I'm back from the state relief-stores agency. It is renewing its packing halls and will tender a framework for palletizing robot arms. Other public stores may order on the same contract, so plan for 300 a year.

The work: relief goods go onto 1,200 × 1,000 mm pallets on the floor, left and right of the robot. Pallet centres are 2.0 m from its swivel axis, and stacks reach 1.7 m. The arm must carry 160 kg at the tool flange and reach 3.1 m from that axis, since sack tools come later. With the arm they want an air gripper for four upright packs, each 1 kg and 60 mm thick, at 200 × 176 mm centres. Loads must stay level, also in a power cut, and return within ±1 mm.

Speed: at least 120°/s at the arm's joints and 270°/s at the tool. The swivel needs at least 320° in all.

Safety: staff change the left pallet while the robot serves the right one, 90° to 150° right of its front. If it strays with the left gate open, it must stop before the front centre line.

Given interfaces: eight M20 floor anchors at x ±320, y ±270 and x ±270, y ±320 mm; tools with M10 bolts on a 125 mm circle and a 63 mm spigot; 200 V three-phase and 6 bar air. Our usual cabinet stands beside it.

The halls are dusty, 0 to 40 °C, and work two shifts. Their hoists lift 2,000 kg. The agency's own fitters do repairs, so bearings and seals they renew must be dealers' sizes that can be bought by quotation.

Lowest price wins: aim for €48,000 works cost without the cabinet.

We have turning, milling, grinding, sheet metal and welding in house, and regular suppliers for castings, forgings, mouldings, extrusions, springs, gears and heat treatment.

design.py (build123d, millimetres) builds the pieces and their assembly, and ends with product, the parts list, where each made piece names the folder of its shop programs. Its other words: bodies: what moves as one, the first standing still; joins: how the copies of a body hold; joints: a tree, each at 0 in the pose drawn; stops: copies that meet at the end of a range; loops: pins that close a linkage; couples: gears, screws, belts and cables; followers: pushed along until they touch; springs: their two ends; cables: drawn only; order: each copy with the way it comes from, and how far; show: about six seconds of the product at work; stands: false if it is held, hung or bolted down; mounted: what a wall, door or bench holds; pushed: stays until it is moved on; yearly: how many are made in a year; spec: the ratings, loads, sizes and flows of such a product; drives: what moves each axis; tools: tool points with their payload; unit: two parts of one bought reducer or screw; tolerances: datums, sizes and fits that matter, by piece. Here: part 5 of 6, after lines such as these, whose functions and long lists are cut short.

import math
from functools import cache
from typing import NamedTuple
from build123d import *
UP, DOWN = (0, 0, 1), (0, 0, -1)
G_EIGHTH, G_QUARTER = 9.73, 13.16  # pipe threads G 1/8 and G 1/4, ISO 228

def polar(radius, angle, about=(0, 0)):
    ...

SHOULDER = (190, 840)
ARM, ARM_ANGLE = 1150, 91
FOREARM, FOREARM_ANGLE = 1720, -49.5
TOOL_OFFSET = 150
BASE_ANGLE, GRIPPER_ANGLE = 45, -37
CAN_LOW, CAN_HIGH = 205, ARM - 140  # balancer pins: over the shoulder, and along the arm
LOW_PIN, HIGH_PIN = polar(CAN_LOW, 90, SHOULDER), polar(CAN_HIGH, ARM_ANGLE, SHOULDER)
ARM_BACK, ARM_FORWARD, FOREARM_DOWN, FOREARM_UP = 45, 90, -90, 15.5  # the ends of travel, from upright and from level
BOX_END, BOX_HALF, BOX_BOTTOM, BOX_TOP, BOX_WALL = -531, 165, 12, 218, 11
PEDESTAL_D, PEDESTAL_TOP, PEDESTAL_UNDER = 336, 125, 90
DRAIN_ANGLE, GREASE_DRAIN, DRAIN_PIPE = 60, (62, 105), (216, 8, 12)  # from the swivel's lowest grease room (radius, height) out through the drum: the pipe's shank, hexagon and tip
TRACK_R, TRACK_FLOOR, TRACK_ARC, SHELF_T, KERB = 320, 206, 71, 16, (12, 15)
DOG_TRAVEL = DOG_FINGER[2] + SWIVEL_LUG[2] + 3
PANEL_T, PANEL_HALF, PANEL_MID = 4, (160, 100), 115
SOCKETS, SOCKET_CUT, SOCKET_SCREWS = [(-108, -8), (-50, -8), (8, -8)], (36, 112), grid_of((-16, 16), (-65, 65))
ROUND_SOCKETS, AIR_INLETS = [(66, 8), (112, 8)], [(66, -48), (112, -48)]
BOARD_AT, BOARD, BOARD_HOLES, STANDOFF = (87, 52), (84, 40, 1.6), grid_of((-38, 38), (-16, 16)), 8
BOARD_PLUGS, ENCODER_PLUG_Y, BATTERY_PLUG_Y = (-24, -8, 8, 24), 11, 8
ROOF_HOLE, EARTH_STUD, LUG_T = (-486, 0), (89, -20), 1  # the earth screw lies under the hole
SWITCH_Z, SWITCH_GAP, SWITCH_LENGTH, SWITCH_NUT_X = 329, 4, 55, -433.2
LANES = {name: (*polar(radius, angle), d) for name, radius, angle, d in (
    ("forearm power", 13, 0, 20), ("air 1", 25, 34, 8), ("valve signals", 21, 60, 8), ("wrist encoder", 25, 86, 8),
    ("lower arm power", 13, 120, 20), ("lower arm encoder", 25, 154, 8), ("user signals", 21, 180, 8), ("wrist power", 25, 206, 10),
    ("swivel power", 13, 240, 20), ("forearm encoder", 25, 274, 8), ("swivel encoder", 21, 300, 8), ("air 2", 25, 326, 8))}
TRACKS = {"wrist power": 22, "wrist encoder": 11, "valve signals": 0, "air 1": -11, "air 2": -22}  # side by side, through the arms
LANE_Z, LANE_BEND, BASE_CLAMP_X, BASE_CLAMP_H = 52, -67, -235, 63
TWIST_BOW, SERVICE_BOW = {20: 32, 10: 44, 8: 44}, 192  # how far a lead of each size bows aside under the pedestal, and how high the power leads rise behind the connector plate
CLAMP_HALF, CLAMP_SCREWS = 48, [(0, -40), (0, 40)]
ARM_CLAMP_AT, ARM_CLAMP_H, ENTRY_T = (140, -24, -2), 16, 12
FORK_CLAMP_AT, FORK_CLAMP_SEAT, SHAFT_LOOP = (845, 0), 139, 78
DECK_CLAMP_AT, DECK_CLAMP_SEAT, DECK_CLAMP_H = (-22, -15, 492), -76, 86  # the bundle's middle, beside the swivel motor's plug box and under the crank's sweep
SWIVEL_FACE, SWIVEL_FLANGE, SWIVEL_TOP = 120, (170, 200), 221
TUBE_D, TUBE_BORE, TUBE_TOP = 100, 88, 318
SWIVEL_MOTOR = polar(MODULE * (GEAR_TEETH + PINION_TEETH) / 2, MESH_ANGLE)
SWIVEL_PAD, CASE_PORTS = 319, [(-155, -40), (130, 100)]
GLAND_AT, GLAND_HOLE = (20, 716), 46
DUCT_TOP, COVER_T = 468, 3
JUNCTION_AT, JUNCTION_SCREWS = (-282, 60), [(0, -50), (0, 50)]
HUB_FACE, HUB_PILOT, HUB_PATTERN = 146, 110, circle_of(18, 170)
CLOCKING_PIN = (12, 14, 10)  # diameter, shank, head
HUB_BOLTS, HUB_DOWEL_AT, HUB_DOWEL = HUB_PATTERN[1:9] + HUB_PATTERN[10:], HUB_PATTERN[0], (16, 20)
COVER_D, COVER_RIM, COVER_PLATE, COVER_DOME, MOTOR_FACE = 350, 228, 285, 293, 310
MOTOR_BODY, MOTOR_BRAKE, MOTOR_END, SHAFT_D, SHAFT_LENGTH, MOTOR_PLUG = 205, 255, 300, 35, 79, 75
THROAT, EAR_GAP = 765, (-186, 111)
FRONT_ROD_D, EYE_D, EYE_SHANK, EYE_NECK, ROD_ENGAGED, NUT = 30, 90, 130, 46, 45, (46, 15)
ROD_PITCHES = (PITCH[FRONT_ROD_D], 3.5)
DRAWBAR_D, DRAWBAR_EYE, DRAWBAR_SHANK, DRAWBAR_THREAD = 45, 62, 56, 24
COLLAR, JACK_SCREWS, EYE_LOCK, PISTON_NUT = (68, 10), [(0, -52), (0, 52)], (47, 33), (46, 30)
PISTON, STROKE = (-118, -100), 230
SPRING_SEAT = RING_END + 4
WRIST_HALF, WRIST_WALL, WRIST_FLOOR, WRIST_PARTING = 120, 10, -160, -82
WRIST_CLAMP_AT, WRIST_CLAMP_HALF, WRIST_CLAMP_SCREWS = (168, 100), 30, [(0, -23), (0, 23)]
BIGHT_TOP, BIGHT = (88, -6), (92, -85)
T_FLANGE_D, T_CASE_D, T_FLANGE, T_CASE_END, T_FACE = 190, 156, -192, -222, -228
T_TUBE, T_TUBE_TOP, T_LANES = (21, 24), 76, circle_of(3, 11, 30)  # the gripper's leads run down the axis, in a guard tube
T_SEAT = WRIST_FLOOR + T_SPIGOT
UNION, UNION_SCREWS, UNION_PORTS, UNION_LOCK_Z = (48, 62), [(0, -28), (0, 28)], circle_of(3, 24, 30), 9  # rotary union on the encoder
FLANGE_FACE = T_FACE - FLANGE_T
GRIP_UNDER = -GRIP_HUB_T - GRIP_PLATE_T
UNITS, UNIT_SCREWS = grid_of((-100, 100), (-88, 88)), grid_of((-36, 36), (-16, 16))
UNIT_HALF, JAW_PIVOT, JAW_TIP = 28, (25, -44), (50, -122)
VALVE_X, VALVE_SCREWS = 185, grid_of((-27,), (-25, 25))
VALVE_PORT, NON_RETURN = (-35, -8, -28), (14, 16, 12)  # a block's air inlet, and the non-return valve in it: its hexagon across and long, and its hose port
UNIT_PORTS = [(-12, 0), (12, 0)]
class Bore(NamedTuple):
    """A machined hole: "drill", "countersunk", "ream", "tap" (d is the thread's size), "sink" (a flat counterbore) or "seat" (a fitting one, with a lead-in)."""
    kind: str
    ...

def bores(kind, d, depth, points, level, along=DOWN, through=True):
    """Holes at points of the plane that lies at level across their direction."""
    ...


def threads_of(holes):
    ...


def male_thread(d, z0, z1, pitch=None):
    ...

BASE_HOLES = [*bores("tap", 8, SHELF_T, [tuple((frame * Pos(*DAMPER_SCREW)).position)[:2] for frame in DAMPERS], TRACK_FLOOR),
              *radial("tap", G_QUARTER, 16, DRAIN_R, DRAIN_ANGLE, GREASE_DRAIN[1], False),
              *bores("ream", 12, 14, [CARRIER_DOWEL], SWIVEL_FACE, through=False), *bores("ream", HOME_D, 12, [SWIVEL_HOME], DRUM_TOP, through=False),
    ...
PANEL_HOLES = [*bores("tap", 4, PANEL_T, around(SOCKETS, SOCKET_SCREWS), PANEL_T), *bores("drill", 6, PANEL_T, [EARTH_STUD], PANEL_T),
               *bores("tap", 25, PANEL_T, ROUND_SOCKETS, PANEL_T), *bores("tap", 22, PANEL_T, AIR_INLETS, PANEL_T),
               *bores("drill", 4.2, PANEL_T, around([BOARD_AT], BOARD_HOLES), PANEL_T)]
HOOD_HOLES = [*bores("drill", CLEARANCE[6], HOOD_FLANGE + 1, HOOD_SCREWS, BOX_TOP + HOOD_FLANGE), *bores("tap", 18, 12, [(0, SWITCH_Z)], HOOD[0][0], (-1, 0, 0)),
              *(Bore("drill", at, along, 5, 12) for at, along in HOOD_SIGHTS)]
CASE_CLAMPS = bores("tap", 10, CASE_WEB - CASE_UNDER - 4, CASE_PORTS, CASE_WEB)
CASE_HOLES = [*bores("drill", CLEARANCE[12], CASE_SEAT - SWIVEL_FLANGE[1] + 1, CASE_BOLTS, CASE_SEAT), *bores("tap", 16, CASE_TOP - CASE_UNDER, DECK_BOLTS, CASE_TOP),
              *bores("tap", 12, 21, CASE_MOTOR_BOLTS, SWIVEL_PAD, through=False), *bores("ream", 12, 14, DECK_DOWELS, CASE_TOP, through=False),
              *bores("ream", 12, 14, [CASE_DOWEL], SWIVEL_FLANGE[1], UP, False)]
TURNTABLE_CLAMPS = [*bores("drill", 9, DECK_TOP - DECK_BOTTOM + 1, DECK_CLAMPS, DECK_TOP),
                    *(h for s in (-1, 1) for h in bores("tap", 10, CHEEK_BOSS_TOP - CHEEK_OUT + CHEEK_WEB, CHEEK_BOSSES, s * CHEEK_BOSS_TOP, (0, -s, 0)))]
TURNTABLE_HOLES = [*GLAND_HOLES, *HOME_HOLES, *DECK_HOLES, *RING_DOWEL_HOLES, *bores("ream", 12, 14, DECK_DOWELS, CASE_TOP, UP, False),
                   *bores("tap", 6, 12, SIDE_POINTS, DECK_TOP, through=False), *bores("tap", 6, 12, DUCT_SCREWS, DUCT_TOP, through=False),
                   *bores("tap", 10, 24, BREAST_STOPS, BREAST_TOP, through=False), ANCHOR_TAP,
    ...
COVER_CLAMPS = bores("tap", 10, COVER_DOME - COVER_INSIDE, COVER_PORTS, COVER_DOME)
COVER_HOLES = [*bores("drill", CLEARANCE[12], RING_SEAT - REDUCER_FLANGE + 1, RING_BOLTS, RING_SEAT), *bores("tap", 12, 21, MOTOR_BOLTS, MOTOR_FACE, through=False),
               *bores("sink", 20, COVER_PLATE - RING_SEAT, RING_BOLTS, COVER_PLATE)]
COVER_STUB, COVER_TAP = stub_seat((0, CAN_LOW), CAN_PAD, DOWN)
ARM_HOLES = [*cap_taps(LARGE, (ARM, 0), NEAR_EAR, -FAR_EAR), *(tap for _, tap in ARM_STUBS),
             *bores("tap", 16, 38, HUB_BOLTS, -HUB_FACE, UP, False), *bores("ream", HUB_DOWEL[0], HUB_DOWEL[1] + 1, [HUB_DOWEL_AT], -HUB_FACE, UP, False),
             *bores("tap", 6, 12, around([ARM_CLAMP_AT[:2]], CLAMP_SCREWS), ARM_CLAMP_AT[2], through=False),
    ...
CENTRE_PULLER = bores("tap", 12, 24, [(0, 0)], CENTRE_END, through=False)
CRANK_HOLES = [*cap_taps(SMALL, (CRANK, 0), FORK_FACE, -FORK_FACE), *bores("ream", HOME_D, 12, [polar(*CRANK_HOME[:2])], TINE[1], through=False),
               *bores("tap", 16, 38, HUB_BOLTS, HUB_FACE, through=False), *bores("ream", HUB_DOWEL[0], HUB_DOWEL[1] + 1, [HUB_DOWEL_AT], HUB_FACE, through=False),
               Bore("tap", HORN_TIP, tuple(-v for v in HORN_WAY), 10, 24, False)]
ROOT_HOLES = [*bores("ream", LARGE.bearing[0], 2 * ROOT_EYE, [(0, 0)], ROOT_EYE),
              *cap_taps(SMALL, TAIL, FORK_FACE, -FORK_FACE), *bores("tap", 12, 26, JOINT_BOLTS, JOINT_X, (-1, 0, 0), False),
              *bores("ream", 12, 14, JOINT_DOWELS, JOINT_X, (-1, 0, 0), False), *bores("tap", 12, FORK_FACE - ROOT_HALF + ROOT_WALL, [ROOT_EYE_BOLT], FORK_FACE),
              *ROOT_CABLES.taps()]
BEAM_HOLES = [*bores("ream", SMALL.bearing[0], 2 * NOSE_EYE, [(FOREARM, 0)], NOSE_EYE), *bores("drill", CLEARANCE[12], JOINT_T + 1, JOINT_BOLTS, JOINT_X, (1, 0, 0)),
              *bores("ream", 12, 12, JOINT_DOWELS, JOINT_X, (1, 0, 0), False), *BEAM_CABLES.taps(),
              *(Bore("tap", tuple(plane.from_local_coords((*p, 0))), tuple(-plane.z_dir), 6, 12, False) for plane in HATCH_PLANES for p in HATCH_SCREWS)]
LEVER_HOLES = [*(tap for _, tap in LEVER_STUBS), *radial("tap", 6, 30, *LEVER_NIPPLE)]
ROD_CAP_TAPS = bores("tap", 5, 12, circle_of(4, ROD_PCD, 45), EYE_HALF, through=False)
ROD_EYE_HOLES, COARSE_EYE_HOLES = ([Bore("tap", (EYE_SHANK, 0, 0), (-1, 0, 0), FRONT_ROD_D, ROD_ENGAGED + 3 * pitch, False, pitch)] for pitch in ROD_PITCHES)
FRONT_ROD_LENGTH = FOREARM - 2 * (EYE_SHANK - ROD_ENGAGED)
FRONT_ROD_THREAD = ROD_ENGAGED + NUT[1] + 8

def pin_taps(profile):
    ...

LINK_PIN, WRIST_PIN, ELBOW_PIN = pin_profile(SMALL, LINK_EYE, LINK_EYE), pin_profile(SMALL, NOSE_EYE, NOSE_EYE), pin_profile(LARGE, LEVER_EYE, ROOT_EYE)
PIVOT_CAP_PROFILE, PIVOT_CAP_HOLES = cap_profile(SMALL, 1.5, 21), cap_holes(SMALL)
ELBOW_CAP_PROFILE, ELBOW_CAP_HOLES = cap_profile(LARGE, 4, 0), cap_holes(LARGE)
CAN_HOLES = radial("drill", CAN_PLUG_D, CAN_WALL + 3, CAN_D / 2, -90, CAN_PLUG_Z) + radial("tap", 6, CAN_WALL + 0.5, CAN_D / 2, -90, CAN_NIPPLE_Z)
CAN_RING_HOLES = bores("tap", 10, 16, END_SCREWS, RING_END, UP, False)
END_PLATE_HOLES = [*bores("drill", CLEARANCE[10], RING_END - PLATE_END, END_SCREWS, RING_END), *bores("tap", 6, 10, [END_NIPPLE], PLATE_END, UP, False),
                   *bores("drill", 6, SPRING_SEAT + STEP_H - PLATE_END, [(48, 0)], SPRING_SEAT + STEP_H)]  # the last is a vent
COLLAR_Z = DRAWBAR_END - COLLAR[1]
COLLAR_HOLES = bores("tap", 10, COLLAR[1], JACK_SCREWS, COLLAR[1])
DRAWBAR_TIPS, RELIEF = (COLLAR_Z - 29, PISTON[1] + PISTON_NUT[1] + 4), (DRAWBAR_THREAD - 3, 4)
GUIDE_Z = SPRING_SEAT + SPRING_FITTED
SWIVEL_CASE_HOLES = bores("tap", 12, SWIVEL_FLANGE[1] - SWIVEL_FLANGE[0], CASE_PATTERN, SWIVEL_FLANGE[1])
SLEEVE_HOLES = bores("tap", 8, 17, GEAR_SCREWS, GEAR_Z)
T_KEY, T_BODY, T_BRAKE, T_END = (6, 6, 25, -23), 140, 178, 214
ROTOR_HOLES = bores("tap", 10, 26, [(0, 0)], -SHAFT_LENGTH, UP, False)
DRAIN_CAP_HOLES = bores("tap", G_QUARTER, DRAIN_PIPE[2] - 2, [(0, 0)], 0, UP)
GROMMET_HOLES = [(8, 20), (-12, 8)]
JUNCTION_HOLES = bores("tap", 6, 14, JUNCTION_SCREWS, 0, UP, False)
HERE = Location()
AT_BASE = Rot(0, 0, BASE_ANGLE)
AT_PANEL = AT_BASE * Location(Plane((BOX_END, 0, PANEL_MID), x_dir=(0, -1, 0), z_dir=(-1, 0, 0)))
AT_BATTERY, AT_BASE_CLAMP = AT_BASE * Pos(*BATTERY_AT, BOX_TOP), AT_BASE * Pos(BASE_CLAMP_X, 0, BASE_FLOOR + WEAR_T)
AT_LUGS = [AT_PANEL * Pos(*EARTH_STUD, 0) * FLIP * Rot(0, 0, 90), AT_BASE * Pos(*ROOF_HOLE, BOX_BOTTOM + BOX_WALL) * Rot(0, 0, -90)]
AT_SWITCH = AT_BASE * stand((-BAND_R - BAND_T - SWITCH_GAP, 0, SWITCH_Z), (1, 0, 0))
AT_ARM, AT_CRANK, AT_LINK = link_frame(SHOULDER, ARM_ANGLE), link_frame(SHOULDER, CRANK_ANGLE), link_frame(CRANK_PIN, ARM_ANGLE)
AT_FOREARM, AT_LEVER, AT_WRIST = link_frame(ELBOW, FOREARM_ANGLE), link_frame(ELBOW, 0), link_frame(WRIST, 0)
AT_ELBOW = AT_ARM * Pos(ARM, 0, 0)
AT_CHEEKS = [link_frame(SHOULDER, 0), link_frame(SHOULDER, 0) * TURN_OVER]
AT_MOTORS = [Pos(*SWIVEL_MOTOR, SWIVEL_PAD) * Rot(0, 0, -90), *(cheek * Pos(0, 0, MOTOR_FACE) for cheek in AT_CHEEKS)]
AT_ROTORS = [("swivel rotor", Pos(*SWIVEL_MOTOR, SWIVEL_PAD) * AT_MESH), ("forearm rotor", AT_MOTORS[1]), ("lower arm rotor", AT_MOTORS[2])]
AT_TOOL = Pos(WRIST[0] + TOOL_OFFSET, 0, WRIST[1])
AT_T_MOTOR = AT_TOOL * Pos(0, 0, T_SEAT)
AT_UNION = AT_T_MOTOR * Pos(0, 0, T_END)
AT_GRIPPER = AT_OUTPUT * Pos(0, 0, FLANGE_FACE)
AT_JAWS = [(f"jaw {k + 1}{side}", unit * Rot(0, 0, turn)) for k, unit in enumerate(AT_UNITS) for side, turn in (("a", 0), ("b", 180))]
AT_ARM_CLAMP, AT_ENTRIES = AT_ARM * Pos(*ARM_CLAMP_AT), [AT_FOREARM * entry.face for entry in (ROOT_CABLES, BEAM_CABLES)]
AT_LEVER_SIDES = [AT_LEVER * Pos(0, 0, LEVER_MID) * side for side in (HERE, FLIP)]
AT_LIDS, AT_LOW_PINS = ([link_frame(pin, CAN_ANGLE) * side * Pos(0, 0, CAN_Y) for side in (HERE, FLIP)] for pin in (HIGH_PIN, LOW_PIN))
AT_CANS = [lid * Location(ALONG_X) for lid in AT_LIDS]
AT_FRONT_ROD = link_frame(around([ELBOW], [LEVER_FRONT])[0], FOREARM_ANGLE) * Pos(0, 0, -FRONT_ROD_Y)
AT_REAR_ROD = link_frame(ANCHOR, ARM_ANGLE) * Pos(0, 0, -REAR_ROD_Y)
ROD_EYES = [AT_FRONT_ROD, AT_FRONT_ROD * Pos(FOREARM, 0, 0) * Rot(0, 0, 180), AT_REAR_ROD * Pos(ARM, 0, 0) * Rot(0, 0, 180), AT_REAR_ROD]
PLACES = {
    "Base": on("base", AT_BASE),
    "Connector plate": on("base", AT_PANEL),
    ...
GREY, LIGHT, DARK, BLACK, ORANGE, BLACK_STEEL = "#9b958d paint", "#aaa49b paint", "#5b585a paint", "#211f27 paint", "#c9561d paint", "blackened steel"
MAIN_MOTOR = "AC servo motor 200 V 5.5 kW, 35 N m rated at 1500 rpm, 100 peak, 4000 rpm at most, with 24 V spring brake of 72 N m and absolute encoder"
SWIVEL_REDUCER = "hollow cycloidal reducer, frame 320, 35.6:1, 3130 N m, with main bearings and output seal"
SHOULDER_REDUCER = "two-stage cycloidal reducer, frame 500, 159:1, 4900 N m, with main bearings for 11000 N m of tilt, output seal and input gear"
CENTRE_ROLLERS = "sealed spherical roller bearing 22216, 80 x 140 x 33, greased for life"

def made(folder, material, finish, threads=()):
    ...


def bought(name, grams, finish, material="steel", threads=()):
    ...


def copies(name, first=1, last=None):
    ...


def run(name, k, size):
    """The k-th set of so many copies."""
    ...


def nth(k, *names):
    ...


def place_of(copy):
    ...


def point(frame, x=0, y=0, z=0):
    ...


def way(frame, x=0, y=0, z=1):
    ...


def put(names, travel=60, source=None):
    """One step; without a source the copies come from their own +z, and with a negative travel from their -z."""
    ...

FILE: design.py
def group(name, steps, travel, source):
    return [{"group": name, "steps": steps}, put(f"@{name}", travel, source)]


def hinge(name, parent, child, frame, **more):
    return {"name": name, "type": "hinge", "on": parent, "moves": child, "at": point(frame), "axis": way(frame), **more}


def slide(part, k, z, **more):
    can = AT_CANS[k - 1]
    return {"name": f"{part} {k}", "type": "slide", "on": f"can {k}", "moves": f"{part} {k}", "at": point(can, z=z), "axis": way(can, z=-1), **more}


def pin_joint(first, second, frame):
    return {"between": [first, second], "at": point(frame), "axis": way(frame)}


NEAR, FAR = (0, -1, 0), (0, 1, 0)
MOTOR_PARTS = ("Main motor stator", "Main motor rotor", "Main motor brake", "Main motor encoder")


def main_motor(k, gear):
    inward = way(AT_MOTORS[k - 1], z=-1)
    return [put(f"Motor O-ring-{k}", 20),
            *group(f"motor {k}", [{"put": nth(k, *MOTOR_PARTS)}, put(f"Shaft key-{k}", 20, way(place_of(f"Shaft key-{k}"), 1, 0, 0)), put(gear[0], 90, inward), *map(put, gear[1:])],
                   760 if k == 1 else 140, way(AT_MOTORS[k - 1])),
            put(run("Motor bolt", k, 4), 220)]


def shoulder_drive(k):
    reducer = [*nth(k, "Shoulder reducer case", "Shoulder reducer carrier", "Shoulder output seal"), *run("Shoulder main bearing", k, 2)]
    return [*group(f"reducer {k}", [{"put": reducer}, put(f"Hub dowel-{k}", 30)], 130, way(AT_CHEEKS[k - 1])),
            put(run("Hub bolt", k, len(HUB_BOLTS)), 150), put(f"Cover O-ring-{k}", 30),
            *group(f"cover {k}", [{"put": [f"Motor cover-{k}"]}, put(f"Stub pin-{6 + k}"), put(copies("Grease plug", 1 + 2 * k, 2 + 2 * k), 20)], 70, way(AT_CHEEKS[k - 1])),
            put(run("Ring bolt", k, 16), 90), *main_motor(k + 1, nth(k, "Shoulder input gear", "Input gear screw"))]


def bearing_side(size, k, nipple):
    return [put(f"{size} spacer-{k}", 70), put(f"{size} seal-{k}", -60), put(f"{size} shim-{k}", 40), put(nth(k, f"{size} bearing cone", f"{size} bearing cup"), -40),
            put(f"{size} washer-{k}", 20), put(f"{size} pin screw-{k}", 40), put(f"{size} cap-{k}", 20), put(run(f"{size} cap screw", k, 4), 35), put(f"Grease nipple-{nipple}", 15)]


def pivot(k, pin):
    return [put(pin, 240), *(step for n in (2 * k - 1, 2 * k) for step in bearing_side("Pivot", n, n))]


def lever_side(k):
    return [put(nth(k, "Lever bearing cone", "Lever bearing cup"), -45), put(f"Lever seal-{k}", 20), put(f"Lever sleeve-{k}", 20)]


def eye_bearing(k):
    return put(nth(k, "Eye bearing inner", "Eye bearing outer"), 40)


def eye_closed(k):
    return [put(f"End washer-{k}", 15), put(f"Washer screw-{k}", 90), *([put(f"Rod cap-{k}", 15), put(run("Rod cap screw", k, 4), 20)] if k <= 4 else [])]


def balancer(k):
    """Welded, loaded and closed in a guarded press, jacked to length by its collar's screws, and hung with the lower arm upright."""
    down = way(AT_CANS[k - 1], z=-1)
    springs = lambda n: put(nth(n, "Outer spring", "Inner spring"), 660, down)
    steps = [{"put": [f"Can tube-{k}"]}, put(f"Can lid-{k}", 30, way(AT_CANS[k - 1])), put(f"Can ring-{k}", -30), put(f"Can plug-{k}", 15), put(f"Grease nipple-{12 + k}", 15),
             *group(f"drawbar {k}", [{"put": [f"Drawbar-{k}"]}, put(f"Piston-{k}"), put(f"Piston nut-{k}")], 660, down),
             springs(2 + k), put(f"Spring guide-{k}", -420), springs(k),
             *group(f"end {k}", [{"put": [f"End plate-{k}"]}, put(f"Rod bush-{k}"), put(f"Rod wiper-{k}", 15), put(f"Grease nipple-{10 + k}", 15)], 220, down),
             put(run("End plate screw", k, 4), 40), put(f"Stop collar-{k}", -45), put(run("Jack screw", k, 2), 25),
             put(f"Drawbar eye-{k}", 45, down), put(f"Eye set screw-{k}", 25), eye_bearing(4 + k), eye_bearing(6 + k)]
    return [*group(f"balancer {k}", steps, 320, way(AT_LIDS[k - 1])), *eye_closed(4 + k), *eye_closed(6 + k)]


def gripper_unit(k):
    return group(f"unit {k}", [{"put": [f"Gripper body-{k}", *run("Gripper jaw", k, 2)]}, put(f"Guard plate-{k}", 15), put(run("Guard screw", k, 2), 20),
                               put(run("Finger pad", k, 2), 15), put(run("Pad screw", k, 2), 50)], 20, DOWN)


ALONG_FOREARM, ALONG_ARM = way(AT_FOREARM, 1, 0, 0), way(AT_ARM, 1, 0, 0)
ORDER = [
    {"put": ["Base-1"]}, put("Cable tube-1", 240), put("Tube liner-1", 240), put("Rating plate-1", 10),
    {"put": ["Wear plate-1"], "path": [(0, 0, 20), way(AT_BASE, -600, 0, 0)]}, put("Base cable clamp-1", 300), put(copies("Base clamp screw"), 260),
    put("Drain pipe-1", 230), put("Drain cap-1", 15), put("Clocking pin-1", 25), put("Stop dog-1", 120), put(copies("Crash damper"), 120), put(copies("Damper screw"), 120),
    put("Earth lug-2", 80, way(AT_PANEL, 0, 0.5, 0.866)), put("Earth screw-1", 210), put("Carrier O-ring-1", 210),
    put(["Swivel reducer case-1", "Swivel reducer carrier-1", "Swivel input sleeve-1", "Swivel output seal-1", *copies("Swivel main bearing")], 220), put(copies("Carrier bolt"), 230),
    put("Centre gear-1", 90), put(copies("Gear screw"), 100), put("Case O-ring-1", 130),
    *group("gear case", [{"put": ["Gear case-1"]}, put("Tube seal-1", 20, UP), put(copies("Grease plug", 1, 2), 20), put(["Dowel-1", "Clocking pin-3"], 25), put("Clocking pin-2", 25)], 140, UP),
    put(copies("Case bolt"), 145),
    *group("turntable", [{"put": ["Turntable-1"]}, put("Rim band-1", -60), put(copies("Band end"), -60),
                         *(put(screw, 30) for screw in copies("Band screw") + copies("Band end screw")), *(put(pin, 25) for pin in copies("Clocking pin", 4, 5)),
                         put("Stub pin-4", 40), put(copies("Lifting eye"), 40), put(["Buffer-1", "Buffer-5"], 30), *(put(grommet, 30) for grommet in copies("Cheek grommet"))], 60, UP),
    put(copies("Deck washer", 1, 3) + copies("Deck washer", 7, 9), 720),
    *({"put": run("Deck washer", k, 3), "path": [(0, 0, 40), (0, side * 300, 0)]} for k, side in ((2, 1), (4, -1))), put(copies("Deck bolt"), 80),
    put(["Side cover-1", "Far cover-1"], 20, UP), put(copies("Cover screw", 1, 6), 20), put("Cover plug-1", 15),
    *group("bracket", [{"put": ["Harness bracket-1"]}, put("Deck cable clamp-1", 15), put(copies("Bracket screw", 1, 2), 20)], 30, UP), put(copies("Bracket screw", 3), 20),
    *main_motor(1, ["Pinion-1", "Pinion washer-1", "Pinion screw-1"]),
    *group("duct cover", [{"put": ["Duct cover-1"]}, put("Junction box-1", 15), put(copies("Cover screw", 12, 13), 20)], 20, UP), put(copies("Cover screw", 7, 11), 20),
    *group("lower arm", [{"put": ["Lower arm-1"]}, put("Buffer-2", 30), put("Buffer-4", 30), put("Opening buffer-1", 30), put("Stub pin-5", 40), put("Stub pin-6", 40),
                         put(nth(1, "Centre bearing inner", "Centre bearing outer"), 45), put("Arm cable clamp-1", 20), put(run("Clamp screw", 1, 2), 30),
                         put("Fork cable clamp-1", 20), put(copies("Fork clamp screw"), 55)], 400, ALONG_ARM), *shoulder_drive(2),
    *group("lever", [{"put": ["Elbow lever-1"]}, *lever_side(1), put("Lever spacer-1", -50), *lever_side(2), put("Grease nipple-9", 15), put("Stub pin-1", 40), put("Stub pin-3", 40)], 220, ALONG_ARM),
    *group("forearm", [{"put": ["Forearm root-1"]}, put("Forearm eye bolt-1", 25), put(["Dowel-2", "Clocking pin-6"], 25), put("Forearm beam-1", 30, ALONG_FOREARM),
                       put(copies("Joint washer"), 15), put(copies("Joint bolt"), 55), *(step for k in (1, 2, 3) for step in (put(f"Hatch cover-{k}", 15), put(copies("Cover screw", 10 + 4 * k, 13 + 4 * k), 20))),
                       *(step for k in (1, 2) for step in (put(f"Cable frame-{k}", 15), put(run("Clamp screw", k + 1, 2), 30)))], 500, way(AT_FOREARM, -1, 0, 0)),
    put("Elbow pin-1", 400), *bearing_side("Elbow", 1, 7), *bearing_side("Elbow", 2, 8),

    *group("rear rod", [{"put": ["Rear rod-1"]}, *(put(f"Rear eye-{k}", 20, way(ROD_EYES[1 + k], -1, 0, 0)) for k in (1, 2)), eye_bearing(3), eye_bearing(4)], 30, NEAR),
    *eye_closed(3), *eye_closed(4),
    *group("crank", [{"put": ["Crank-1"]}, put("Buffer-3", 30), put("Rear link-1", 250, ALONG_ARM), *pivot(1, "Link pin-1")], 650, way(AT_CRANK, 1, 0, 0)),
    put("Centre shaft-1", 300), *shoulder_drive(1), *pivot(2, "Link pin-2"),
    *group("wrist", [{"put": ["Wrist housing-1"]}, put("Stub pin-2", 40), put("Wrist cable clamp-1", 20), put(copies("Wrist clamp screw"), 30), *group("wrist drive", [
        {"put": ["Wrist motor plate-1"]}, put("Vent plug-1", 15), put("Wrist motor O-ring-1", 15),
        *group("wrist motor", [{"put": nth(1, "Wrist motor stator", "Wrist motor rotor", "Wrist motor brake", "Wrist motor encoder")},
                               put("Wrist key-1", 15, way(AT_T_MOTOR, 1, 0, 0)), put("Wrist input sleeve-1", -45), put("Sleeve set screw-1", 15),
                               put(nth(1, "Rotary union stator", "Rotary union rotor"), 15), put(copies("Union screw"), 15)], 70, UP),
        put(copies("Wrist motor screw"), 30)], 300, DOWN),
        *group("wrist reducer", [{"put": nth(1, "Wrist reducer case", "Wrist reducer carrier", "Wrist output seal")}, put("Wrist case O-ring-1", 270)], 290, DOWN),
        put(copies("Wrist bolt"), 60), put("Grease nipple-10", 15), put("Union set screw-1", 20), put("Flange dowel-1", 20), put("Tool flange-1", -20),
        put(copies("Flange bolt"), 35)], 300, way(AT_WRIST, 0.9, -0.436, 0)),
    *pivot(3, "Wrist pin-1"),
    *group("front rod", [{"put": ["Front rod-1"]}, *(step for k, nut, eye in ((1, "Lock nut-1", "Rod eye-1"), (2, "Coarse lock nut-1", "Coarse rod eye-1"))
                                                    for step in (put(nut, -70), put(eye, 60, way(ROD_EYES[k - 1], -1, 0, 0)), eye_bearing(k)))], 200, NEAR),
    *eye_closed(1), *eye_closed(2),
    *balancer(1), *balancer(2),
    *group("panel", [{"put": ["Connector plate-1"]}, put(copies("Standoff"), -20), put(copies("Cabinet socket"), 30), put(copies("Socket screw", 1, 12), 15),
                     put(copies("Signal socket") + copies("Air inlet"), 25), put("Earth stud-1", -15), put("Earth lug-1", 15), put("Earth nut-1", 15),
                     put("Backup board-1", 15), put(copies("Board screw"), 12)], 40, way(AT_PANEL)), put(copies("Panel screw"), 20),
    put("Battery pack-1", 25), put(copies("Socket screw", 13), 25),
    *group("hood", [{"put": ["Switch hood-1"]}, put("Zone switch-1", 70), put("Switch nut-1", 50)], 60, UP), put(copies("Hood screw"), 25),
    put("Tool dowel-1", -20), put("Gripper hub-1", -20),
    *group("gripper", [{"put": ["Gripper plate-1"]}, *(step for k in range(1, 5) for step in gripper_unit(k)), put(copies("Valve block"), -20), put(copies("Unit screw"), 30),
                       *(put(valve, 15) for valve in copies("Non-return valve"))], 30, DOWN),
    put(copies("Gripper bolt"), 45),
]

# Round dowels and keys are drawn at their nominal sizes, and their tolerance classes make them tight
# Socket screws are of class 12.9 and go in with thread locker; bolts that pass through a grease room, and the hubs' faces, are bedded in liquid sealant
JOINS = [[copy, host, "press"] for group_, host in (
    (["Cable tube-1", "Clocking pin-1"], "Base-1"), (["Tube liner-1"], "Cable tube-1"), (["Earth stud-1", *copies("Standoff")], "Connector plate-1"),
    (["Tube seal-1", "Dowel-1", *copies("Clocking pin", 2, 3)], "Gear case-1"), (copies("Cheek grommet") + copies("Clocking pin", 4, 5), "Turntable-1"), (["Cover plug-1"], "Side cover-1"),
    (["Centre bearing outer-1", *copies("Elbow seal"), *copies("Elbow bearing cup")], "Lower arm-1"), (copies("Lever seal") + copies("Lever bearing cup"), "Elbow lever-1"),
    (["Dowel-2", "Clocking pin-6"], "Forearm root-1"), (["Wrist key-1"], "Wrist motor rotor-1"), (["Wrist output seal-1"], "Wrist reducer case-1"),
    (["Flange dowel-1"], "Wrist reducer carrier-1"), (["Tool dowel-1"], "Tool flange-1")) for copy in group_]
JOINS += [[*nth(k, "Hub dowel", "Shoulder reducer carrier"), "press"] for k in (1, 2)]
JOINS += [[*nth(k, "Shaft key", "Main motor rotor"), "press"] for k in (1, 2, 3)]
JOINS += [[f"Pivot {ring}-{k + 1}", ("Crank-1", "Forearm root-1", "Wrist housing-1")[k // 2], "press"] for ring in ("seal", "bearing cup") for k in range(6)]
JOINS += [[f"Stub pin-{k + 1}", host, "press"] for k, host in enumerate(("Elbow lever-1", "Wrist housing-1", "Elbow lever-1", "Turntable-1", "Lower arm-1", "Lower arm-1", *copies("Motor cover")))]
JOINS += [[f"Eye bearing outer-{k + 1}", host, "press"] for k, host in enumerate(["Rod eye-1", "Coarse rod eye-1"] + copies("Rear eye") + copies("Can lid") + copies("Drawbar eye"))]
JOINS += [["Rating plate-1", "Base-1", "glue"]]
JOINS += [[eye, "Rear rod-1", "weld"] for eye in copies("Rear eye")]  # MAG: full-penetration bevel welds here, fillet welds on the cans
JOINS += [[*nth(k, a, b), how] for k in (1, 2) for a, b, how in (("Can lid", "Can tube", "weld"), ("Can ring", "Can tube", "weld"), ("Rod bush", "End plate", "press"),
                                                                   ("Rod wiper", "End plate", "press"), ("Can plug", "Can tube", "press"))]

BODIES = {}
for piece_name, entries in PLACES.items():
    for number, (body_name, _) in enumerate(entries, 1):
        BODIES.setdefault(body_name, []).append(f"{piece_name}-{number}")

LEAN = ARM_ANGLE - 90
JOINTS = [
    hinge("swivel", "base", "turntable", Pos(0, 0, SWIVEL_FLANGE[1]), range=[BASE_ANGLE - 180, BASE_ANGLE + 180]),
    # The controller keeps the angle between the two arms from 32 to 153 degrees, so no one setting of the forearm frees the lower arm's whole range
    {**hinge("lower arm", "turntable", "lower arm", AT_ARM * Pos(0, 0, -HUB_FACE), range=[LEAN - ARM_BACK, LEAN + ARM_FORWARD], after={"forearm": 22, "guide 1": 90, "guide 2": 90}), "axis": FAR},
    # A buffer stands just past each end of this range and of the lower arm's, and is solid before a levelling rod meets anything
    hinge("forearm", "turntable", "crank", AT_CRANK * Pos(0, 0, HUB_FACE), range=[FOREARM_DOWN - FOREARM_ANGLE, FOREARM_UP - FOREARM_ANGLE], after={"lower arm": 36}),
    hinge("elbow", "lower arm", "forearm", AT_ELBOW),
    hinge("crank pin", "crank", "link", AT_LINK),
    hinge("lever", "forearm", "lever", AT_LEVER_SIDES[0]),
    hinge("rear rod", "turntable", "rear rod", AT_REAR_ROD),
    hinge("front rod", "lever", "front rod", AT_FRONT_ROD),
    hinge("wrist", "forearm", "wrist", AT_WRIST),
    hinge("tool", "wrist", "tool", AT_TOOL * Pos(0, 0, T_FLANGE), range=[-360 - GRIPPER_ANGLE, 360 - GRIPPER_ANGLE]),
    hinge("centre gear", "turntable", "centre gear", Pos(0, 0, SWIVEL_FLANGE[0])),
    hinge("stop dog", "base", "stop dog", Pos(0, 0, TRACK_FLOOR + KERB[1] / 2), range=[-DOG_TRAVEL, DOG_TRAVEL]),
    *(hinge(body, "turntable", body, rotor * Pos(0, 0, 100)) for body, rotor in AT_ROTORS),
    hinge("tool rotor", "wrist", "tool rotor", AT_T_MOTOR * Pos(0, 0, 70)),
    *(hinge(f"can {k}", "lower arm", f"can {k}", AT_LIDS[k - 1]) for k in (1, 2)),
    *(slide("drawbar", k, SPRING_SEAT, range=[-1, STROKE]) for k in (1, 2)),
    *(slide("guide", k, GUIDE_Z, range=[-0.5, STROKE / 2], after={"lower arm": 60, "forearm": 30}) for k in (1, 2)),
    *({**hinge(body, "tool", body, jaw * Pos(JAW_PIVOT[0], 0, JAW_PIVOT[1]) * Rot(-90, 0, 0)), **({"range": [-15, 12]} if body.endswith("a") else {})} for body, jaw in AT_JAWS),
]


def lead(d, finish, *legs):
    """A cable through the corners of its legs (body, frame, corners), bent at four diameters where there is room, or at a corner's fourth number."""
    corners = [(body, Vector(point(frame, *p[:3]))) for body, frame, points in legs for p in points]
    radii = [p[3] if len(p) > 3 else 4.2 * d for _, _, points in legs for p in points]
    runs = [b - a for (_, a), (_, b) in zip(corners, corners[1:])]
    wish = [0, *(r * math.tan(math.radians(a.get_angle(b)) / 2) for r, a, b in zip(radii[1:], runs, runs[1:])), 0]
    room = [min(1, 0.96 * run.length / max(a + b, 1)) for run, a, b in zip(runs, wish, wish[1:])]
    through = [[corners[0][0], tuple(corners[0][1]), tuple(runs[0].normalized())]]
    for k, (body, corner) in enumerate(corners[1:-1], 1):
        setback = max(2, wish[k] * min(room[k - 1], room[k]))
        through += [[body, tuple(corner + run.normalized() * side * setback), tuple(run.normalized())] for side, run in ((-1, runs[k - 1]), (1, runs[k]))]
    return {"d": d, "finish": finish, "through": [*through, [corners[-1][0], tuple(corners[-1][1]), tuple(runs[-1].normalized())]]}


def riser(name, socket, pin, up_to, *onward):
    """From its socket in a bow that lets the plate come 140 mm off, through the base's clamp, and up the tube to the turntable's clamp.

    Between the two clamps each lead lies loose and greased, so that it rolls in its bend and twists over its whole length. It is untwisted in the middle
    of the swivel's range, and its bow under the pedestal gives the length that winding round the axis takes: 3 mm for a power lead, 9 for a thin one."""
    back, (a, b, d), (top_x, top_y, top_z) = BOX_END + (20 if socket in SOCKETS else 14), LANES[name], DECK_CLAMP_AT
    y, z, low, bend, tight = -socket[0], PANEL_MID + socket[1] + pin, LANE_Z - a, a - LANE_BEND, 3.1 * d
    if name in SLACK:
        service = [(back + tight + 2, y, z, tight), *((*p, tight) for p in SLACK[name]), (BASE_CLAMP_X - 40, b, low, tight)]
    else:
        rise, fall = back + tight + 2, BASE_CLAMP_X - 14 - bend
        service = [(rise, y, z), (rise, y, SERVICE_BOW), (fall, b, SERVICE_BOW), (fall, b, low, bend)]
        service = [(*p, tight)[:4] for p in service]
    start, end = BASE_CLAMP_X + 32, LANE_BEND - 20
    twist = [(start, b, low, tight), ((start + end) / 2, b + math.copysign(TWIST_BOW[d], b), low, tight), (end, b, low, tight)]
    return [("base", AT_BASE, [(back, y, z), *service, *twist, (a, b, low, bend), (a, b, PEDESTAL_TOP + 15)]),
            ("turntable", HERE, [(a + top_x / 3, b + top_y / 3, TUBE_TOP), (a + top_x, b + top_y, top_z - 35), (a + top_x, b + top_y, up_to, tight), *((*p, tight)[:4] for p in onward)])]


def to_shoulder(name, k, socket, pin, hole, up_to, *rise):
    """On through the cheek's grommet to the power plug (hole 0) or the encoder plug (hole 1) under a shoulder motor."""
    side, (u, d) = 2 * k - 3, GROMMET_HOLES[hole]
    x, z, inside = GLAND_AT[0] + u, GLAND_AT[1], side * 116
    plug_y, plug_z, encoder_y = MOTOR_FACE + MOTOR_BODY - MOTOR_PLUG, SHOULDER[1] - 113.5, MOTOR_FACE + (MOTOR_BRAKE + MOTOR_END) / 2
    outside = ([(x, side * 290, z), (120, side * 330, plug_z - 30), (SHOULDER[0], side * 380, plug_z), (SHOULDER[0], side * plug_y, plug_z)],
               [(x, side * 330, z), (120, side * 420, 670), (SHOULDER[0], side * encoder_y, 680), (SHOULDER[0], side * encoder_y, SHOULDER[1] - 60)])[hole]
    return lead(d, CABLE, *riser(name, socket, pin, up_to, *rise, (x, inside, z, 3.1 * d), *outside))


def to_wrist(name, finish, socket, pin, *onward, out=52):
    """In a slack bow round the centre shaft, up the lower arm, in a free loop from the fork's clamp to the forearm."""
    v, (clamp_x, clamp_y, _), clamp_z = TRACKS[name], ARM_CLAMP_AT, ARM_CLAMP_AT[2] + ARM_CLAMP_H / 2
    y, fork_z, bend = clamp_y + v, EAR_GAP[1] - ARM_CLAMP_H / 2, 55 + v
    return lead(LANES[name][2], finish, *riser(name, socket, pin, 550 + v, (160 - 1.5 * v, -clamp_z, 682, 42), (SHOULDER[0] - SHAFT_LOOP - v, -clamp_z, 775, 42)),
                ("lower arm", AT_ARM, [(38 + v / 2, SHAFT_LOOP + v, clamp_z), (clamp_x - 46 + v / 2, y, clamp_z), (200, y, clamp_z), (330, y, -20), (425, clamp_y + 0.8 * v, 0.8 * v - 5),
                                       (520, -20, 10 + v), (605, -10 - 0.8 * v, 25 + 0.8 * v), (690, -v, 40), (THROAT + 10, -v, 62), (FORK_CLAMP_AT[0] - 33, -v, fork_z),
                                       (915, -v, fork_z, 55), (915, -v, -70 - v, bend)]),
                ("lower arm", AT_ENTRIES[0], [(0, -70 - v, 210 + v, bend), (0, 45 + v, 210 + v, bend)]),
                ("forearm", AT_ENTRIES[0], [(0, v, 46), (0, v, -60)]), ("forearm", AT_FOREARM, [(200, 75, v), (700, 75, v), (1540, 10, v)]),
                ("forearm", AT_ENTRIES[1], [(0, v, -65), (0, v, out, 3.1 * LANES[name][2])]), *onward)


def to_union(name, finish, socket, lane):
    """In a free bight beside the wrist's motor, through the clamp on the far wall, and over to a port on top of the rotary union.

    From frame to clamp it is 440 mm long or more; with the forearm at its highest, the way takes 370."""
    (x, y), u, (clamp_x, _), wall = UNION_PORTS[lane], TRACKS[name] - TRACKS["air 1"], WRIST_CLAMP_AT, WRIST_WALL - WRIST_HALF + ARM_CLAMP_H / 2
    arch = UNION[1] + 48 + 14 * (u > 0)
    return to_wrist(name, finish, socket, 0, ("wrist", AT_WRIST, [(*BIGHT_TOP, u - 60), (BIGHT[0], BIGHT[1] - u, u - 80), (clamp_x + u, BIGHT[1] - u, wall),
                                                                   (clamp_x + u, T_SEAT + T_END + arch, wall)]),
                    ("wrist", AT_UNION, [(x, y, arch), (x, y, UNION[1])]))


def to_valves(finish, lane, side, port, fitting=0):
    """A flying lead of the union's rotor: down the guard tube, which turns with it, and under the plate to its plug, or a fitting of that length, on the valve block of that side."""
    (x, y), level = T_LANES[lane], GRIP_UNDER - 28
    return lead(6, finish, ("tool", AT_GRIPPER, [(x, y, T_TUBE_TOP - FLANGE_FACE), (x, y, level), (side * 80, port, level), (side * (VALVE_X - 35 - fitting), port, level)]))


def hose(unit, port):
    """From the top of a valve block, in a loop over the plate, to a cylinder."""
    (x, y), u = UNITS[unit], UNIT_PORTS[port][0]
    sx, sy = math.copysign(1, x), math.copysign(1, y)
    start, loop = (sx * (VALVE_X + 8), sy * (10 + 16 * port)), 30 - 8 * port
    return lead(6, HOSE, ("tool", AT_GRIPPER, [(*start, GRIP_UNDER), (*start, loop), (x - sx * u, y, loop), (x - sx * u, y, GRIP_UNDER)]))


CABLE, HOSE = "black rubber", "#23252b plastic"
L_SOCKET, U_SOCKET, S_SOCKET = SOCKETS
# The corners of each thin lead's service bow behind the connector plate
SLACK = {"wrist power": [(-430, 60, 55), (-425, 35, 160), (-295, -85, 115)], "swivel encoder": [(-450, -55, 100), (-395, -30, 55), (-300, -140, 150)],
         "wrist encoder": [(-465, -65, 195), (-360, 15, 50), (-280, 100, 150)], "forearm encoder": [(-455, -65, 135), (-320, -75, 155), (-275, -80, 140)],
         "lower arm encoder": [(-485, -25, 70), (-415, 100, 75), (-285, 40, 150)], "valve signals": [(-480, -145, 155), (-335, -50, 45), (-335, 50, 95)],
         "user signals": [(-370, -50, 90), (-425, -60, 185), (-315, -60, 185)], "air 1": [(-435, 45, 50), (-415, 95, 50), (-335, 135, 55)],
         "air 2": [(-435, -45, 50), (-370, 50, 105), (-320, -90, 85)], "zone switch": [(-420, -65, 220), (-470, 80, 125), (-480, 105, 100)],
         "battery": [(-460, -140, 210), (-445, 90, 65), (-470, -140, 170)], "earth": [(-395, -10, 75), (-445, -90, 55), (-460, -120, 40)]}
S_PLUG, S_ENCODER = (SWIVEL_MOTOR[0] - 113.5, SWIVEL_MOTOR[1]), SWIVEL_PAD + (MOTOR_BRAKE + MOTOR_END) / 2
T_ENCODER, BATTERY_PLUG = T_SEAT + (T_BRAKE + T_END) / 2, (BOARD_AT[0] + BOARD_PLUGS[3], BOARD_AT[1] - BATTERY_PLUG_Y)
CABLES = [
    lead(20, CABLE, *riser("swivel power", S_SOCKET, -42, 567, (-58, -152, 567), (-58, -152, 384), (*S_PLUG, 384), (*S_PLUG, SWIVEL_PAD + MOTOR_BODY - MOTOR_PLUG))),
    lead(8, CABLE, *riser("swivel encoder", S_SOCKET, 12, 530, (42, -56, 534), (54, SWIVEL_MOTOR[1], S_ENCODER), (SWIVEL_MOTOR[0] - 60, SWIVEL_MOTOR[1], S_ENCODER))),
    to_shoulder("forearm power", 1, U_SOCKET, -42, 0, 546, (4, -116, 602)), to_shoulder("forearm encoder", 1, U_SOCKET, 12, 1, 524, (-20, -116, 560)),
    to_shoulder("lower arm power", 2, L_SOCKET, -42, 0, 567, (-157, 10, 567), (-157, 10, 376), (-104, 124, 376)),
    to_shoulder("lower arm encoder", 2, L_SOCKET, 12, 1, 536, (-126, 8, 536), (-134, 14, 412), (-128, 138, 404)),
    to_wrist("wrist power", CABLE, S_SOCKET, -6, ("wrist", AT_WRIST, [(128, 186, 100), (198, 166, 64), (TOOL_OFFSET + 13, 70, 57), (TOOL_OFFSET + 13, T_SEAT + T_BODY - 2, 57)]), out=24),
    to_wrist("wrist encoder", CABLE, S_SOCKET, 26, ("wrist", AT_WRIST, [(*BIGHT_TOP, 56), (*BIGHT, 66), (TOOL_OFFSET, BIGHT[1], 92), (TOOL_OFFSET, T_ENCODER, 92), (TOOL_OFFSET, T_ENCODER, 51)])),
    to_union("valve signals", CABLE, ROUND_SOCKETS[0], 2), to_union("air 1", HOSE, AIR_INLETS[0], 0), to_union("air 2", HOSE, AIR_INLETS[1], 1),
    to_valves(CABLE, 2, -1, -8), to_valves(HOSE, 1, -1, 8, sum(NON_RETURN[1:])), to_valves(HOSE, 0, 1, -8, sum(NON_RETURN[1:])),
    lead(6, CABLE, ("tool", AT_GRIPPER, [(35 - VALVE_X, -24, GRIP_UNDER - 36), (VALVE_X - 35, -24, GRIP_UNDER - 36)])),
    *(hose(unit, port) for unit in range(4) for port in range(2)),
    lead(8, CABLE, *riser("user signals", ROUND_SOCKETS[1], 0, 540, (-140, -30, 540), (-190, -30, 385), (*JUNCTION_AT, 385), (*JUNCTION_AT, DUCT_TOP + COVER_T))),
    lead(5, CABLE, ("base", AT_SWITCH, [(0, 0, -SWITCH_LENGTH)]),
         ("base", AT_BASE, [(-497, 0, SWITCH_Z), (-497, 0, 285), (ROOF_HOLE[0], 7, 245), (ROOF_HOLE[0], 7, 186), *SLACK["zone switch"],
                            (BOX_END + 42, -L_SOCKET[0], 155), (BOX_END + 20, -L_SOCKET[0], 155)])),
    lead(4, CABLE, ("base", AT_BATTERY, [(-17, -8, 14)]), ("base", AT_BASE, [(ROOF_HOLE[0], -8, BOX_TOP + 14), (ROOF_HOLE[0], -8, 186), *SLACK["battery"]]),
         ("base", AT_PANEL, [(*BATTERY_PLUG, -30), (*BATTERY_PLUG, -STANDOFF - BOARD[2])])),
    lead(5, "#b7c932 plastic", ("base", AT_LUGS[0], [(20, 0, 3), (44, 0, 3)]), ("base", AT_BASE, SLACK["earth"]), ("base", AT_LUGS[1], [(44, 0, 3), (20, 0, 3)])),
    *(lead(3, CABLE, ("base", AT_PANEL, [(BOARD_AT[0] + u, BOARD_AT[1] + ENCODER_PLUG_Y, -STANDOFF - BOARD[2]), (BOARD_AT[0] + u, BOARD_AT[1] + ENCODER_PLUG_Y, -36 - 4 * n),
                                         (x, 38, -36 - 4 * n), (x, 38, -20)]))
      for n, (u, x) in enumerate(zip(BOARD_PLUGS, (S_SOCKET[0] + 8, S_SOCKET[0] - 8, U_SOCKET[0], L_SOCKET[0] + 10)))),
]


def pose(lower_arm, forearm, seconds, **others):
    stroke = math.dist(LOW_PIN, polar(CAN_HIGH, ARM_ANGLE - lower_arm, SHOULDER)) - math.dist(LOW_PIN, HIGH_PIN)
    return {"move": {"lower arm": lower_arm, "forearm": forearm, "guide 1": stroke / 2, "guide 2": stroke / 2, **others}, "seconds": seconds}


def pin_holes(holes, d=CLOCKING_PIN[0]):
    """The reamed holes of that size, placed as closely as a diamond pin needs."""
    return {"features": [{"at": tuple(Vector(h.at) + Vector(h.along) * h.depth / 2), "size": "H7", "position": 0.1} for h in holes if h.kind == "ream" and h.d == d]}


def from_pilot(face, pilot):
    """A reducer's face and the pilot in it, as datums."""
    return {"datums": [point(face, y=pilot / 2 + 4), point(face, y=pilot / 2, z=-5)]}


def jaws(angle):
    return {f"jaw {k}a": angle for k in range(1, 5)}


product = {
    "name": "Four-axis palletizing robot, 160 kg",
    "yearly": 300,
    "pieces": {
        "Base": made("base", "ductile iron", DARK, threads_of(BASE_HOLES)),
        "Connector plate": made("connector_plate", "mild steel S235", DARK, threads_of(PANEL_HOLES)),
        "Panel screw": {"bought": "ISO4762 M6x12", "finish": BLACK_STEEL},
        "Cabinet socket": bought("heavy-duty connector, size 24B bulkhead housing with keyed modules, 500 V: six 70 A contacts paired to 140 A a phase, three of 40 A, twelve of 10 A, twenty screened",
                                 380, "#8e8a84 paint", "aluminium"),
        "Socket screw": {"bought": "ISO4762 M4x8", "finish": BLACK_STEEL},
        "Signal socket": bought("circular signal socket, keyed, 24 pins, M25 x 1.5", 70, BLACK, "zinc", threads=[male_thread(25, 0, -18)]),
        "Air inlet": bought("bulkhead air fitting Rc 3/8, M22 x 1.5", 60, "nickel", "brass", threads=[male_thread(22, 0, -18)]),
        "Standoff": {"bought": "STANDOFF M3x12"},
        "Backup board": made("backup_board", "FR4", "green"),
        "Board screw": {"bought": "ISO4762 M3x6", "finish": BLACK_STEEL},
        "Battery pack": bought("primary lithium battery pack 3.6 V 2 Ah in a plastic case, with fuse and keyed socket", 35, "black plastic", "ABS"),
        "Earth stud": {"bought": "STUD M6x12"},
        "Earth lug": bought("serrated ring lug M6 for a 6 mm2 earth wire", 4, "tin", "copper"),
        "Earth nut": {"bought": "ISO4032 M6"},
        "Earth screw": {"bought": "ISO4762 M6x10", "finish": BLACK_STEEL},
        "Rating plate": bought("self-adhesive rating plate 100 x 36, anodised aluminium", 8, "aluminium", "aluminium"),
        "Base cable clamp": bought("modular strain relief clamp with inserts for twelve leads", 120, "black plastic", "PA6"),
        "Base clamp screw": {"bought": "ISO4762 M6x80", "finish": BLACK_STEEL},
        "Switch hood": made("switch_hood", "aluminium A356", "#77737a paint", threads_of(HOOD_HOLES)),
        "Hood screw": {"bought": "ISO4762 M6x16", "finish": BLACK_STEEL},
        "Zone switch": bought("inductive safety switch M18 x 1, flush, range 8 mm, 24 V, two channels", 60, "nickel", "brass", threads=[male_thread(18, 0, -SWITCH_LENGTH)]),
        "Switch nut": bought("thin lock nut M18 x 1", 8, "nickel", "brass", threads=threads_of(bores("tap", 18, 4, [(0, 0)], 0, UP))),
        "Cable tube": made("cable_tube", "mild steel S235", "steel"),
        "Tube liner": bought("flanged wear sleeve 82 x 88, polyurethane", 230, "white plastic", "TPU"),
        "Drain pipe": bought("long hexagon pipe nipple G 1/4, bore 8, set with thread sealant", 160, "zinc steel",
                             threads=[male_thread(G_QUARTER, -DRAIN_PIPE[0], 14 - DRAIN_PIPE[0]), male_thread(G_QUARTER, sum(DRAIN_PIPE[1:]), DRAIN_PIPE[1])]),
        "Drain cap": bought("hexagon cap G 1/4 with seal", 18, "zinc steel", threads=threads_of(DRAIN_CAP_HOLES)),
        "Stop dog": made("stop_dog", "ductile iron", BLACK_STEEL),
        "Crash damper": bought("one-shot crash damper 50 x 150, steel crush tube with urethane nose, 100 kN over 90 mm", 950, "zinc steel"),
        "Damper screw": {"bought": "ISO4762 M8x70", "finish": BLACK_STEEL},
        "Swivel reducer carrier": bought(SWIVEL_REDUCER, 32000, "steel"),
        "Swivel reducer case": bought(SWIVEL_REDUCER, 36000, "steel", threads=threads_of(SWIVEL_CASE_HOLES)),
        "Swivel main bearing": bought(SWIVEL_REDUCER, 3000, "steel"),
        "Swivel output seal": bought(SWIVEL_REDUCER, 200, "black rubber", "rubber NBR"),
        "Swivel input sleeve": bought(SWIVEL_REDUCER, 5500, "steel", threads=threads_of(SLEEVE_HOLES)),
        "Carrier O-ring": {"bought": "ORING 177x3", "material": "rubber NBR"},
        "Case O-ring": {"bought": "ORING 397x3", "material": "rubber NBR"},
        "Carrier bolt": {"bought": "ISO4762 M16x110", "finish": BLACK_STEEL},
        "Centre gear": made("centre_gear", "case-hardening steel 16MnCr5", "steel"),
        "Gear screw": {"bought": "ISO4762 M8x40", "finish": BLACK_STEEL},
        "Gear case": made("gear_case", "ductile iron", GREY, threads_of(CASE_HOLES + CASE_CLAMPS)),
        "Tube seal": bought("radial lip seal 100 x 120 x 10, NBR", 45, "black rubber", "rubber NBR"),
        "Case bolt": {"bought": "ISO4762 M12x110", "finish": BLACK_STEEL},
        "Grease plug": {"bought": "ISO4026 M10x12"},
        "Dowel": {"bought": "ISO2338 12x24"},
        "Clocking pin": bought("hardened diamond locating pin 12 x 24, shank p6, head g6", 18, "steel"),
        "Turntable": made("turntable", "ductile iron", GREY, threads_of(TURNTABLE_HOLES + TURNTABLE_CLAMPS)),
        "Deck washer": bought("hardened washer ISO 7092 M16, 300 HV", 8, BLACK_STEEL),
        "Deck bolt": {"bought": "ISO4762 M16x50", "finish": BLACK_STEEL},
        "Harness bracket": made("harness_bracket", "mild steel S235", GREY),
        "Deck cable clamp": bought("modular strain relief clamp for twelve leads, with two M6 inserts", 170, "black plastic", "PA6", threads_of(bores("tap", 6, 16, CLAMP_SCREWS, 0, UP))),
        "Bracket screw": {"bought": "ISO4762 M6x16", "finish": BLACK_STEEL},
        "Rim band": made("rim_band", "mild steel S235", "#b5262b paint"),
        "Band screw": {"bought": "ISO10642 M6x25", "finish": "#b5262b paint"},
        "Band end screw": bought("countersunk socket screw M6 x 25, polyamide", 1, "#b5262b plastic", "PA6", [male_thread(6, -4, -25)]),
        "Side cover": made("side_cover", "mild steel S235", LIGHT),
        "Cover plug": bought("rubber blanking plug for a 22 mm hole", 6, LIGHT, "rubber NBR"),
        "Far cover": made("far_cover", "mild steel S235", LIGHT),
        "Duct cover": made("duct_cover", "mild steel S235", LIGHT),
        "Junction box": bought("user signal junction box with keyed socket, 24 V", 320, BLACK, "aluminium", threads=threads_of(JUNCTION_HOLES)),
        "Cover screw": {"bought": "ISO7380 M6x12"},
        "Lifting eye": bought("eye bolt DIN 580 M20", 450, GREY, threads=[male_thread(20, 0, -30)]),
        "Cheek grommet": bought("split cable grommet for a 46 mm hole, two cables", 60, "black rubber", "rubber NBR"),
        "Buffer": bought("urethane stop buffer 60 x 40 in a steel pot with M10 stud, 4 mm of stroke", 420, "black rubber", threads=[male_thread(10, 0, -20)]),
        "Opening buffer": bought("urethane stop buffer 48 x 25 in a steel pot with M10 stud, 14 mm of stroke, 40 kN", 190, "black rubber", threads=[male_thread(10, 0, -20)]),
        "Main motor stator": bought(MAIN_MOTOR, 18500, BLACK),
        "Main motor brake": bought(MAIN_MOTOR, 5500, BLACK),
        "Main motor encoder": bought(MAIN_MOTOR, 500, "#38363c paint", "aluminium"),
        "Main motor rotor": bought(MAIN_MOTOR, 10500, "steel", threads=threads_of(ROTOR_HOLES)),
        "Shaft key": bought("parallel key DIN 6885 A 10 x 8 x 50", 30, "steel"),
        "Motor O-ring": {"bought": "ORING 114x3", "material": "rubber NBR"},
        "Motor bolt": {"bought": "ISO4762 M12x35", "finish": BLACK_STEEL},
        "Pinion": made("pinion", "case-hardening steel 16MnCr5", "steel"),
        "Pinion washer": made("pinion_washer", "mild steel S235", BLACK_STEEL),
        "Pinion screw": {"bought": "ISO4762 M10x25", "finish": BLACK_STEEL},
        "Shoulder reducer case": bought(SHOULDER_REDUCER, 18000, "steel"),
        "Shoulder main bearing": bought(SHOULDER_REDUCER, 2500, "steel"),
        "Shoulder output seal": bought(SHOULDER_REDUCER, 120, "black rubber", "rubber NBR"),
        "Shoulder reducer carrier": bought(SHOULDER_REDUCER, 32500, "steel"),
        "Shoulder input gear": bought(SHOULDER_REDUCER, 1000, "steel"),
        "Input gear screw": {"bought": "ISO4762 M10x50", "finish": BLACK_STEEL},
        "Hub bolt": {"bought": "ISO4762 M16x140", "finish": BLACK_STEEL},
        "Hub dowel": bought("hardened diamond locating pin 16 x 40, shank p6, head g6", 52, "steel"),
        "Cover O-ring": {"bought": "ORING 271x3", "material": "rubber NBR"},
        "Motor cover": made("motor_cover", "ductile iron", GREY, threads_of([*COVER_HOLES, *COVER_CLAMPS, COVER_TAP])),
        "Ring bolt": {"bought": "ISO4762 M12x80", "finish": BLACK_STEEL},
        "Lower arm": made("lower_arm", "ductile iron", GREY, threads_of(ARM_HOLES)),
        "Crank": made("crank", "ductile iron", GREY, threads_of(CRANK_HOLES)),
        "Centre shaft": made("centre_shaft", "steel C45", "steel", threads_of(CENTRE_PULLER)),
        "Centre bearing inner": bought(CENTRE_ROLLERS, 1300, "steel"),
        "Centre bearing outer": bought(CENTRE_ROLLERS, 800, "steel"),
        "Rear link": made("rear_link", "cast steel", GREY),
        "Forearm root": made("forearm_root", "ductile iron", GREY, threads_of(ROOT_HOLES)),

        "Forearm beam": made("forearm_beam", "aluminium A356", GREY, threads_of(BEAM_HOLES)),
        "Joint washer": bought("thick washer DIN 7349 M12, 13 x 30 x 6", 27, "zinc steel"),
        "Joint bolt": {"bought": "ISO4762 M12x50", "finish": BLACK_STEEL},
        "Arm cable clamp": bought("modular strain relief clamp with inserts for five leads", 35, "black plastic", "PA6"),
        "Fork cable clamp": bought("modular strain relief clamp for five leads, with two M6 inserts", 40, "black plastic", "PA6", threads_of(bores("tap", 6, ARM_CLAMP_H, CLAMP_SCREWS, 0, UP))),
        "Fork clamp screw": {"bought": "ISO4762 M6x40", "finish": BLACK_STEEL},
        "Cable frame": bought("split cable entry frame with strain relief grommets for five leads", 45, "black plastic", "PA6"),
        "Clamp screw": {"bought": "ISO4762 M6x25", "finish": BLACK_STEEL},
        "Hatch cover": made("hatch_cover", "mild steel S235", GREY),
        "Forearm eye bolt": bought("eye bolt DIN 580 M12", 180, GREY, threads=[male_thread(12, 0, -17)]),
        "Link pin": made("link_pin", "alloy steel 42CrMo4", "steel", threads_of(pin_taps(LINK_PIN))),
        "Wrist pin": made("wrist_pin", "alloy steel 42CrMo4", "steel", threads_of(pin_taps(WRIST_PIN))),
        "Pivot spacer": made("pivot_spacer", "steel C45", "steel"),
        "Pivot seal": bought("radial lip seal 58 x 72 x 8, NBR", 17, "black rubber", "rubber NBR"),
        "Pivot bearing cone": bought("tapered roller bearing 32010, 50 x 80 x 20", 240, "steel"),
        "Pivot bearing cup": bought("tapered roller bearing 32010, 50 x 80 x 20", 130, "steel"),
        "Pivot shim": bought("shim ring 50 x 56, from a set of 0.8 to 1.2", 4, "steel"),
        "Pivot washer": made("pivot_washer", "steel C45", BLACK_STEEL),
        "Pivot pin screw": {"bought": "ISO10642 M12x30", "finish": BLACK_STEEL},
        "Pivot cap": made("pivot_cap", "steel C45", LIGHT, threads_of(PIVOT_CAP_HOLES)),
        "Pivot cap screw": {"bought": "ISO4762 M8x20", "finish": BLACK_STEEL},
        "Grease nipple": bought("flush grease nipple DIN 3405 A M6 x 1", 2, "zinc steel", threads=[male_thread(6, 0, -6)]),
        "Elbow pin": made("elbow_pin", "alloy steel 42CrMo4", "steel", threads_of(pin_taps(ELBOW_PIN))),
        "Elbow spacer": made("elbow_spacer", "steel C45", "steel"),
        "Elbow seal": bought("radial lip seal 80 x 100 x 10, NBR", 38, "black rubber", "rubber NBR"),
        "Elbow bearing cone": bought("tapered roller bearing 32014, 70 x 110 x 25", 540, "steel"),
        "Elbow bearing cup": bought("tapered roller bearing 32014, 70 x 110 x 25", 300, "steel"),
        "Elbow shim": bought("shim ring 70 x 78, from a set of 0.8 to 1.2", 7, "steel"),
        "Elbow washer": made("elbow_washer", "steel C45", BLACK_STEEL),
        "Elbow pin screw": {"bought": "ISO10642 M12x30", "finish": BLACK_STEEL},
        "Elbow cap": made("elbow_cap", "steel C45", GREY, threads_of(ELBOW_CAP_HOLES)),
        "Elbow cap screw": {"bought": "ISO4762 M10x25", "finish": BLACK_STEEL},
        "Elbow lever": made("elbow_lever", "ductile iron", GREY, threads_of(LEVER_HOLES)),
        "Lever spacer": made("lever_spacer", "steel C45", "steel"),
        "Lever bearing cone": bought("tapered roller bearing 32914, 70 x 100 x 20", 320, "steel"),
        "Lever bearing cup": bought("tapered roller bearing 32914, 70 x 100 x 20", 170, "steel"),
        "Lever sleeve": made("lever_sleeve", "steel C45", "steel"),
        "Lever seal": bought("radial lip seal 80 x 110 x 10, NBR", 55, "black rubber", "rubber NBR"),
        "Stub pin": made("stub_pin", "alloy steel 42CrMo4", "steel"),
        "Eye bearing inner": bought("spherical roller bearing 22206, 30 x 62 x 20, greased, with sealing discs", 170, BLACK_STEEL),
        "Eye bearing outer": bought("spherical roller bearing 22206, 30 x 62 x 20, greased, with sealing discs", 120, BLACK_STEEL),
        "End washer": made("end_washer", "steel C45", "zinc steel"),
        "Washer screw": {"bought": "ISO10642 M12x80", "finish": BLACK_STEEL},
        "Rod cap": made("rod_cap", "aluminium 6061-T6", LIGHT),
        "Rod cap screw": {"bought": "ISO4762 M5x16", "finish": BLACK_STEEL},
        "Rod eye": made("rod_eye", "ductile iron", GREY, threads_of(ROD_CAP_TAPS + ROD_EYE_HOLES)),
        "Front rod": made("front_rod", "steel C45", GREY, [male_thread(30, 0, FRONT_ROD_THREAD), male_thread(30, FRONT_ROD_LENGTH, FRONT_ROD_LENGTH - FRONT_ROD_THREAD, ROD_PITCHES[1])]),
        "Lock nut": bought("thin hexagon nut ISO 8675 M30 x 2", 110, GREY, threads=threads_of(bores("tap", 30, NUT[1], [(0, 0)], 0, UP))),
        "Coarse lock nut": bought("thin hexagon nut ISO 4035 M30", 110, GREY, threads=threads_of([Bore("tap", (0, 0, 0), UP, 30, NUT[1], True, ROD_PITCHES[1])])),
        "Rear eye": made("rear_eye", "structural steel S355", GREY, threads_of(ROD_CAP_TAPS)),
        "Rear rod": made("rear_rod", "structural steel S355", GREY),
        "Can lid": made("can_lid", "cast steel", GREY),
        "Can tube": made("can_tube", "mild steel S235", GREY, threads_of(CAN_HOLES)),
        "Can plug": bought("rubber blanking plug for a 25 mm hole", 15, "black rubber", "rubber NBR"),
        "Can ring": made("can_ring", "mild steel S235", GREY, threads_of(CAN_RING_HOLES)),
        "End plate": made("end_plate", "mild steel S235", GREY, threads_of(END_PLATE_HOLES)),
        "End plate screw": {"bought": "ISO4762 M10x30", "finish": BLACK_STEEL},
        "Rod bush": made("rod_bush", "phosphor bronze", "bronze"),
        "Rod wiper": bought("metal-cased rod wiper 45 x 60 x 7, NBR", 18, "black rubber", "rubber NBR"),
        "Drawbar": made("drawbar", "steel C45", "chrome", [male_thread(DRAWBAR_THREAD, DRAWBAR_TIPS[0], COLLAR_Z - RELIEF[1]), male_thread(30, DRAWBAR_TIPS[1], PISTON[1] - 6)]),
        "Piston": made("piston", "mild steel S235", "steel"),
        "Piston nut": bought("all-metal lock nut ISO 10513 M30 x 2", 230, "zinc steel", threads=threads_of(bores("tap", 30, PISTON_NUT[1], [(0, 0)], 0, UP))),
        "Stop collar": made("stop_collar", "mild steel S235", "zinc steel", threads_of(COLLAR_HOLES)),
        "Jack screw": {"bought": "ISO4026 M10x20"},
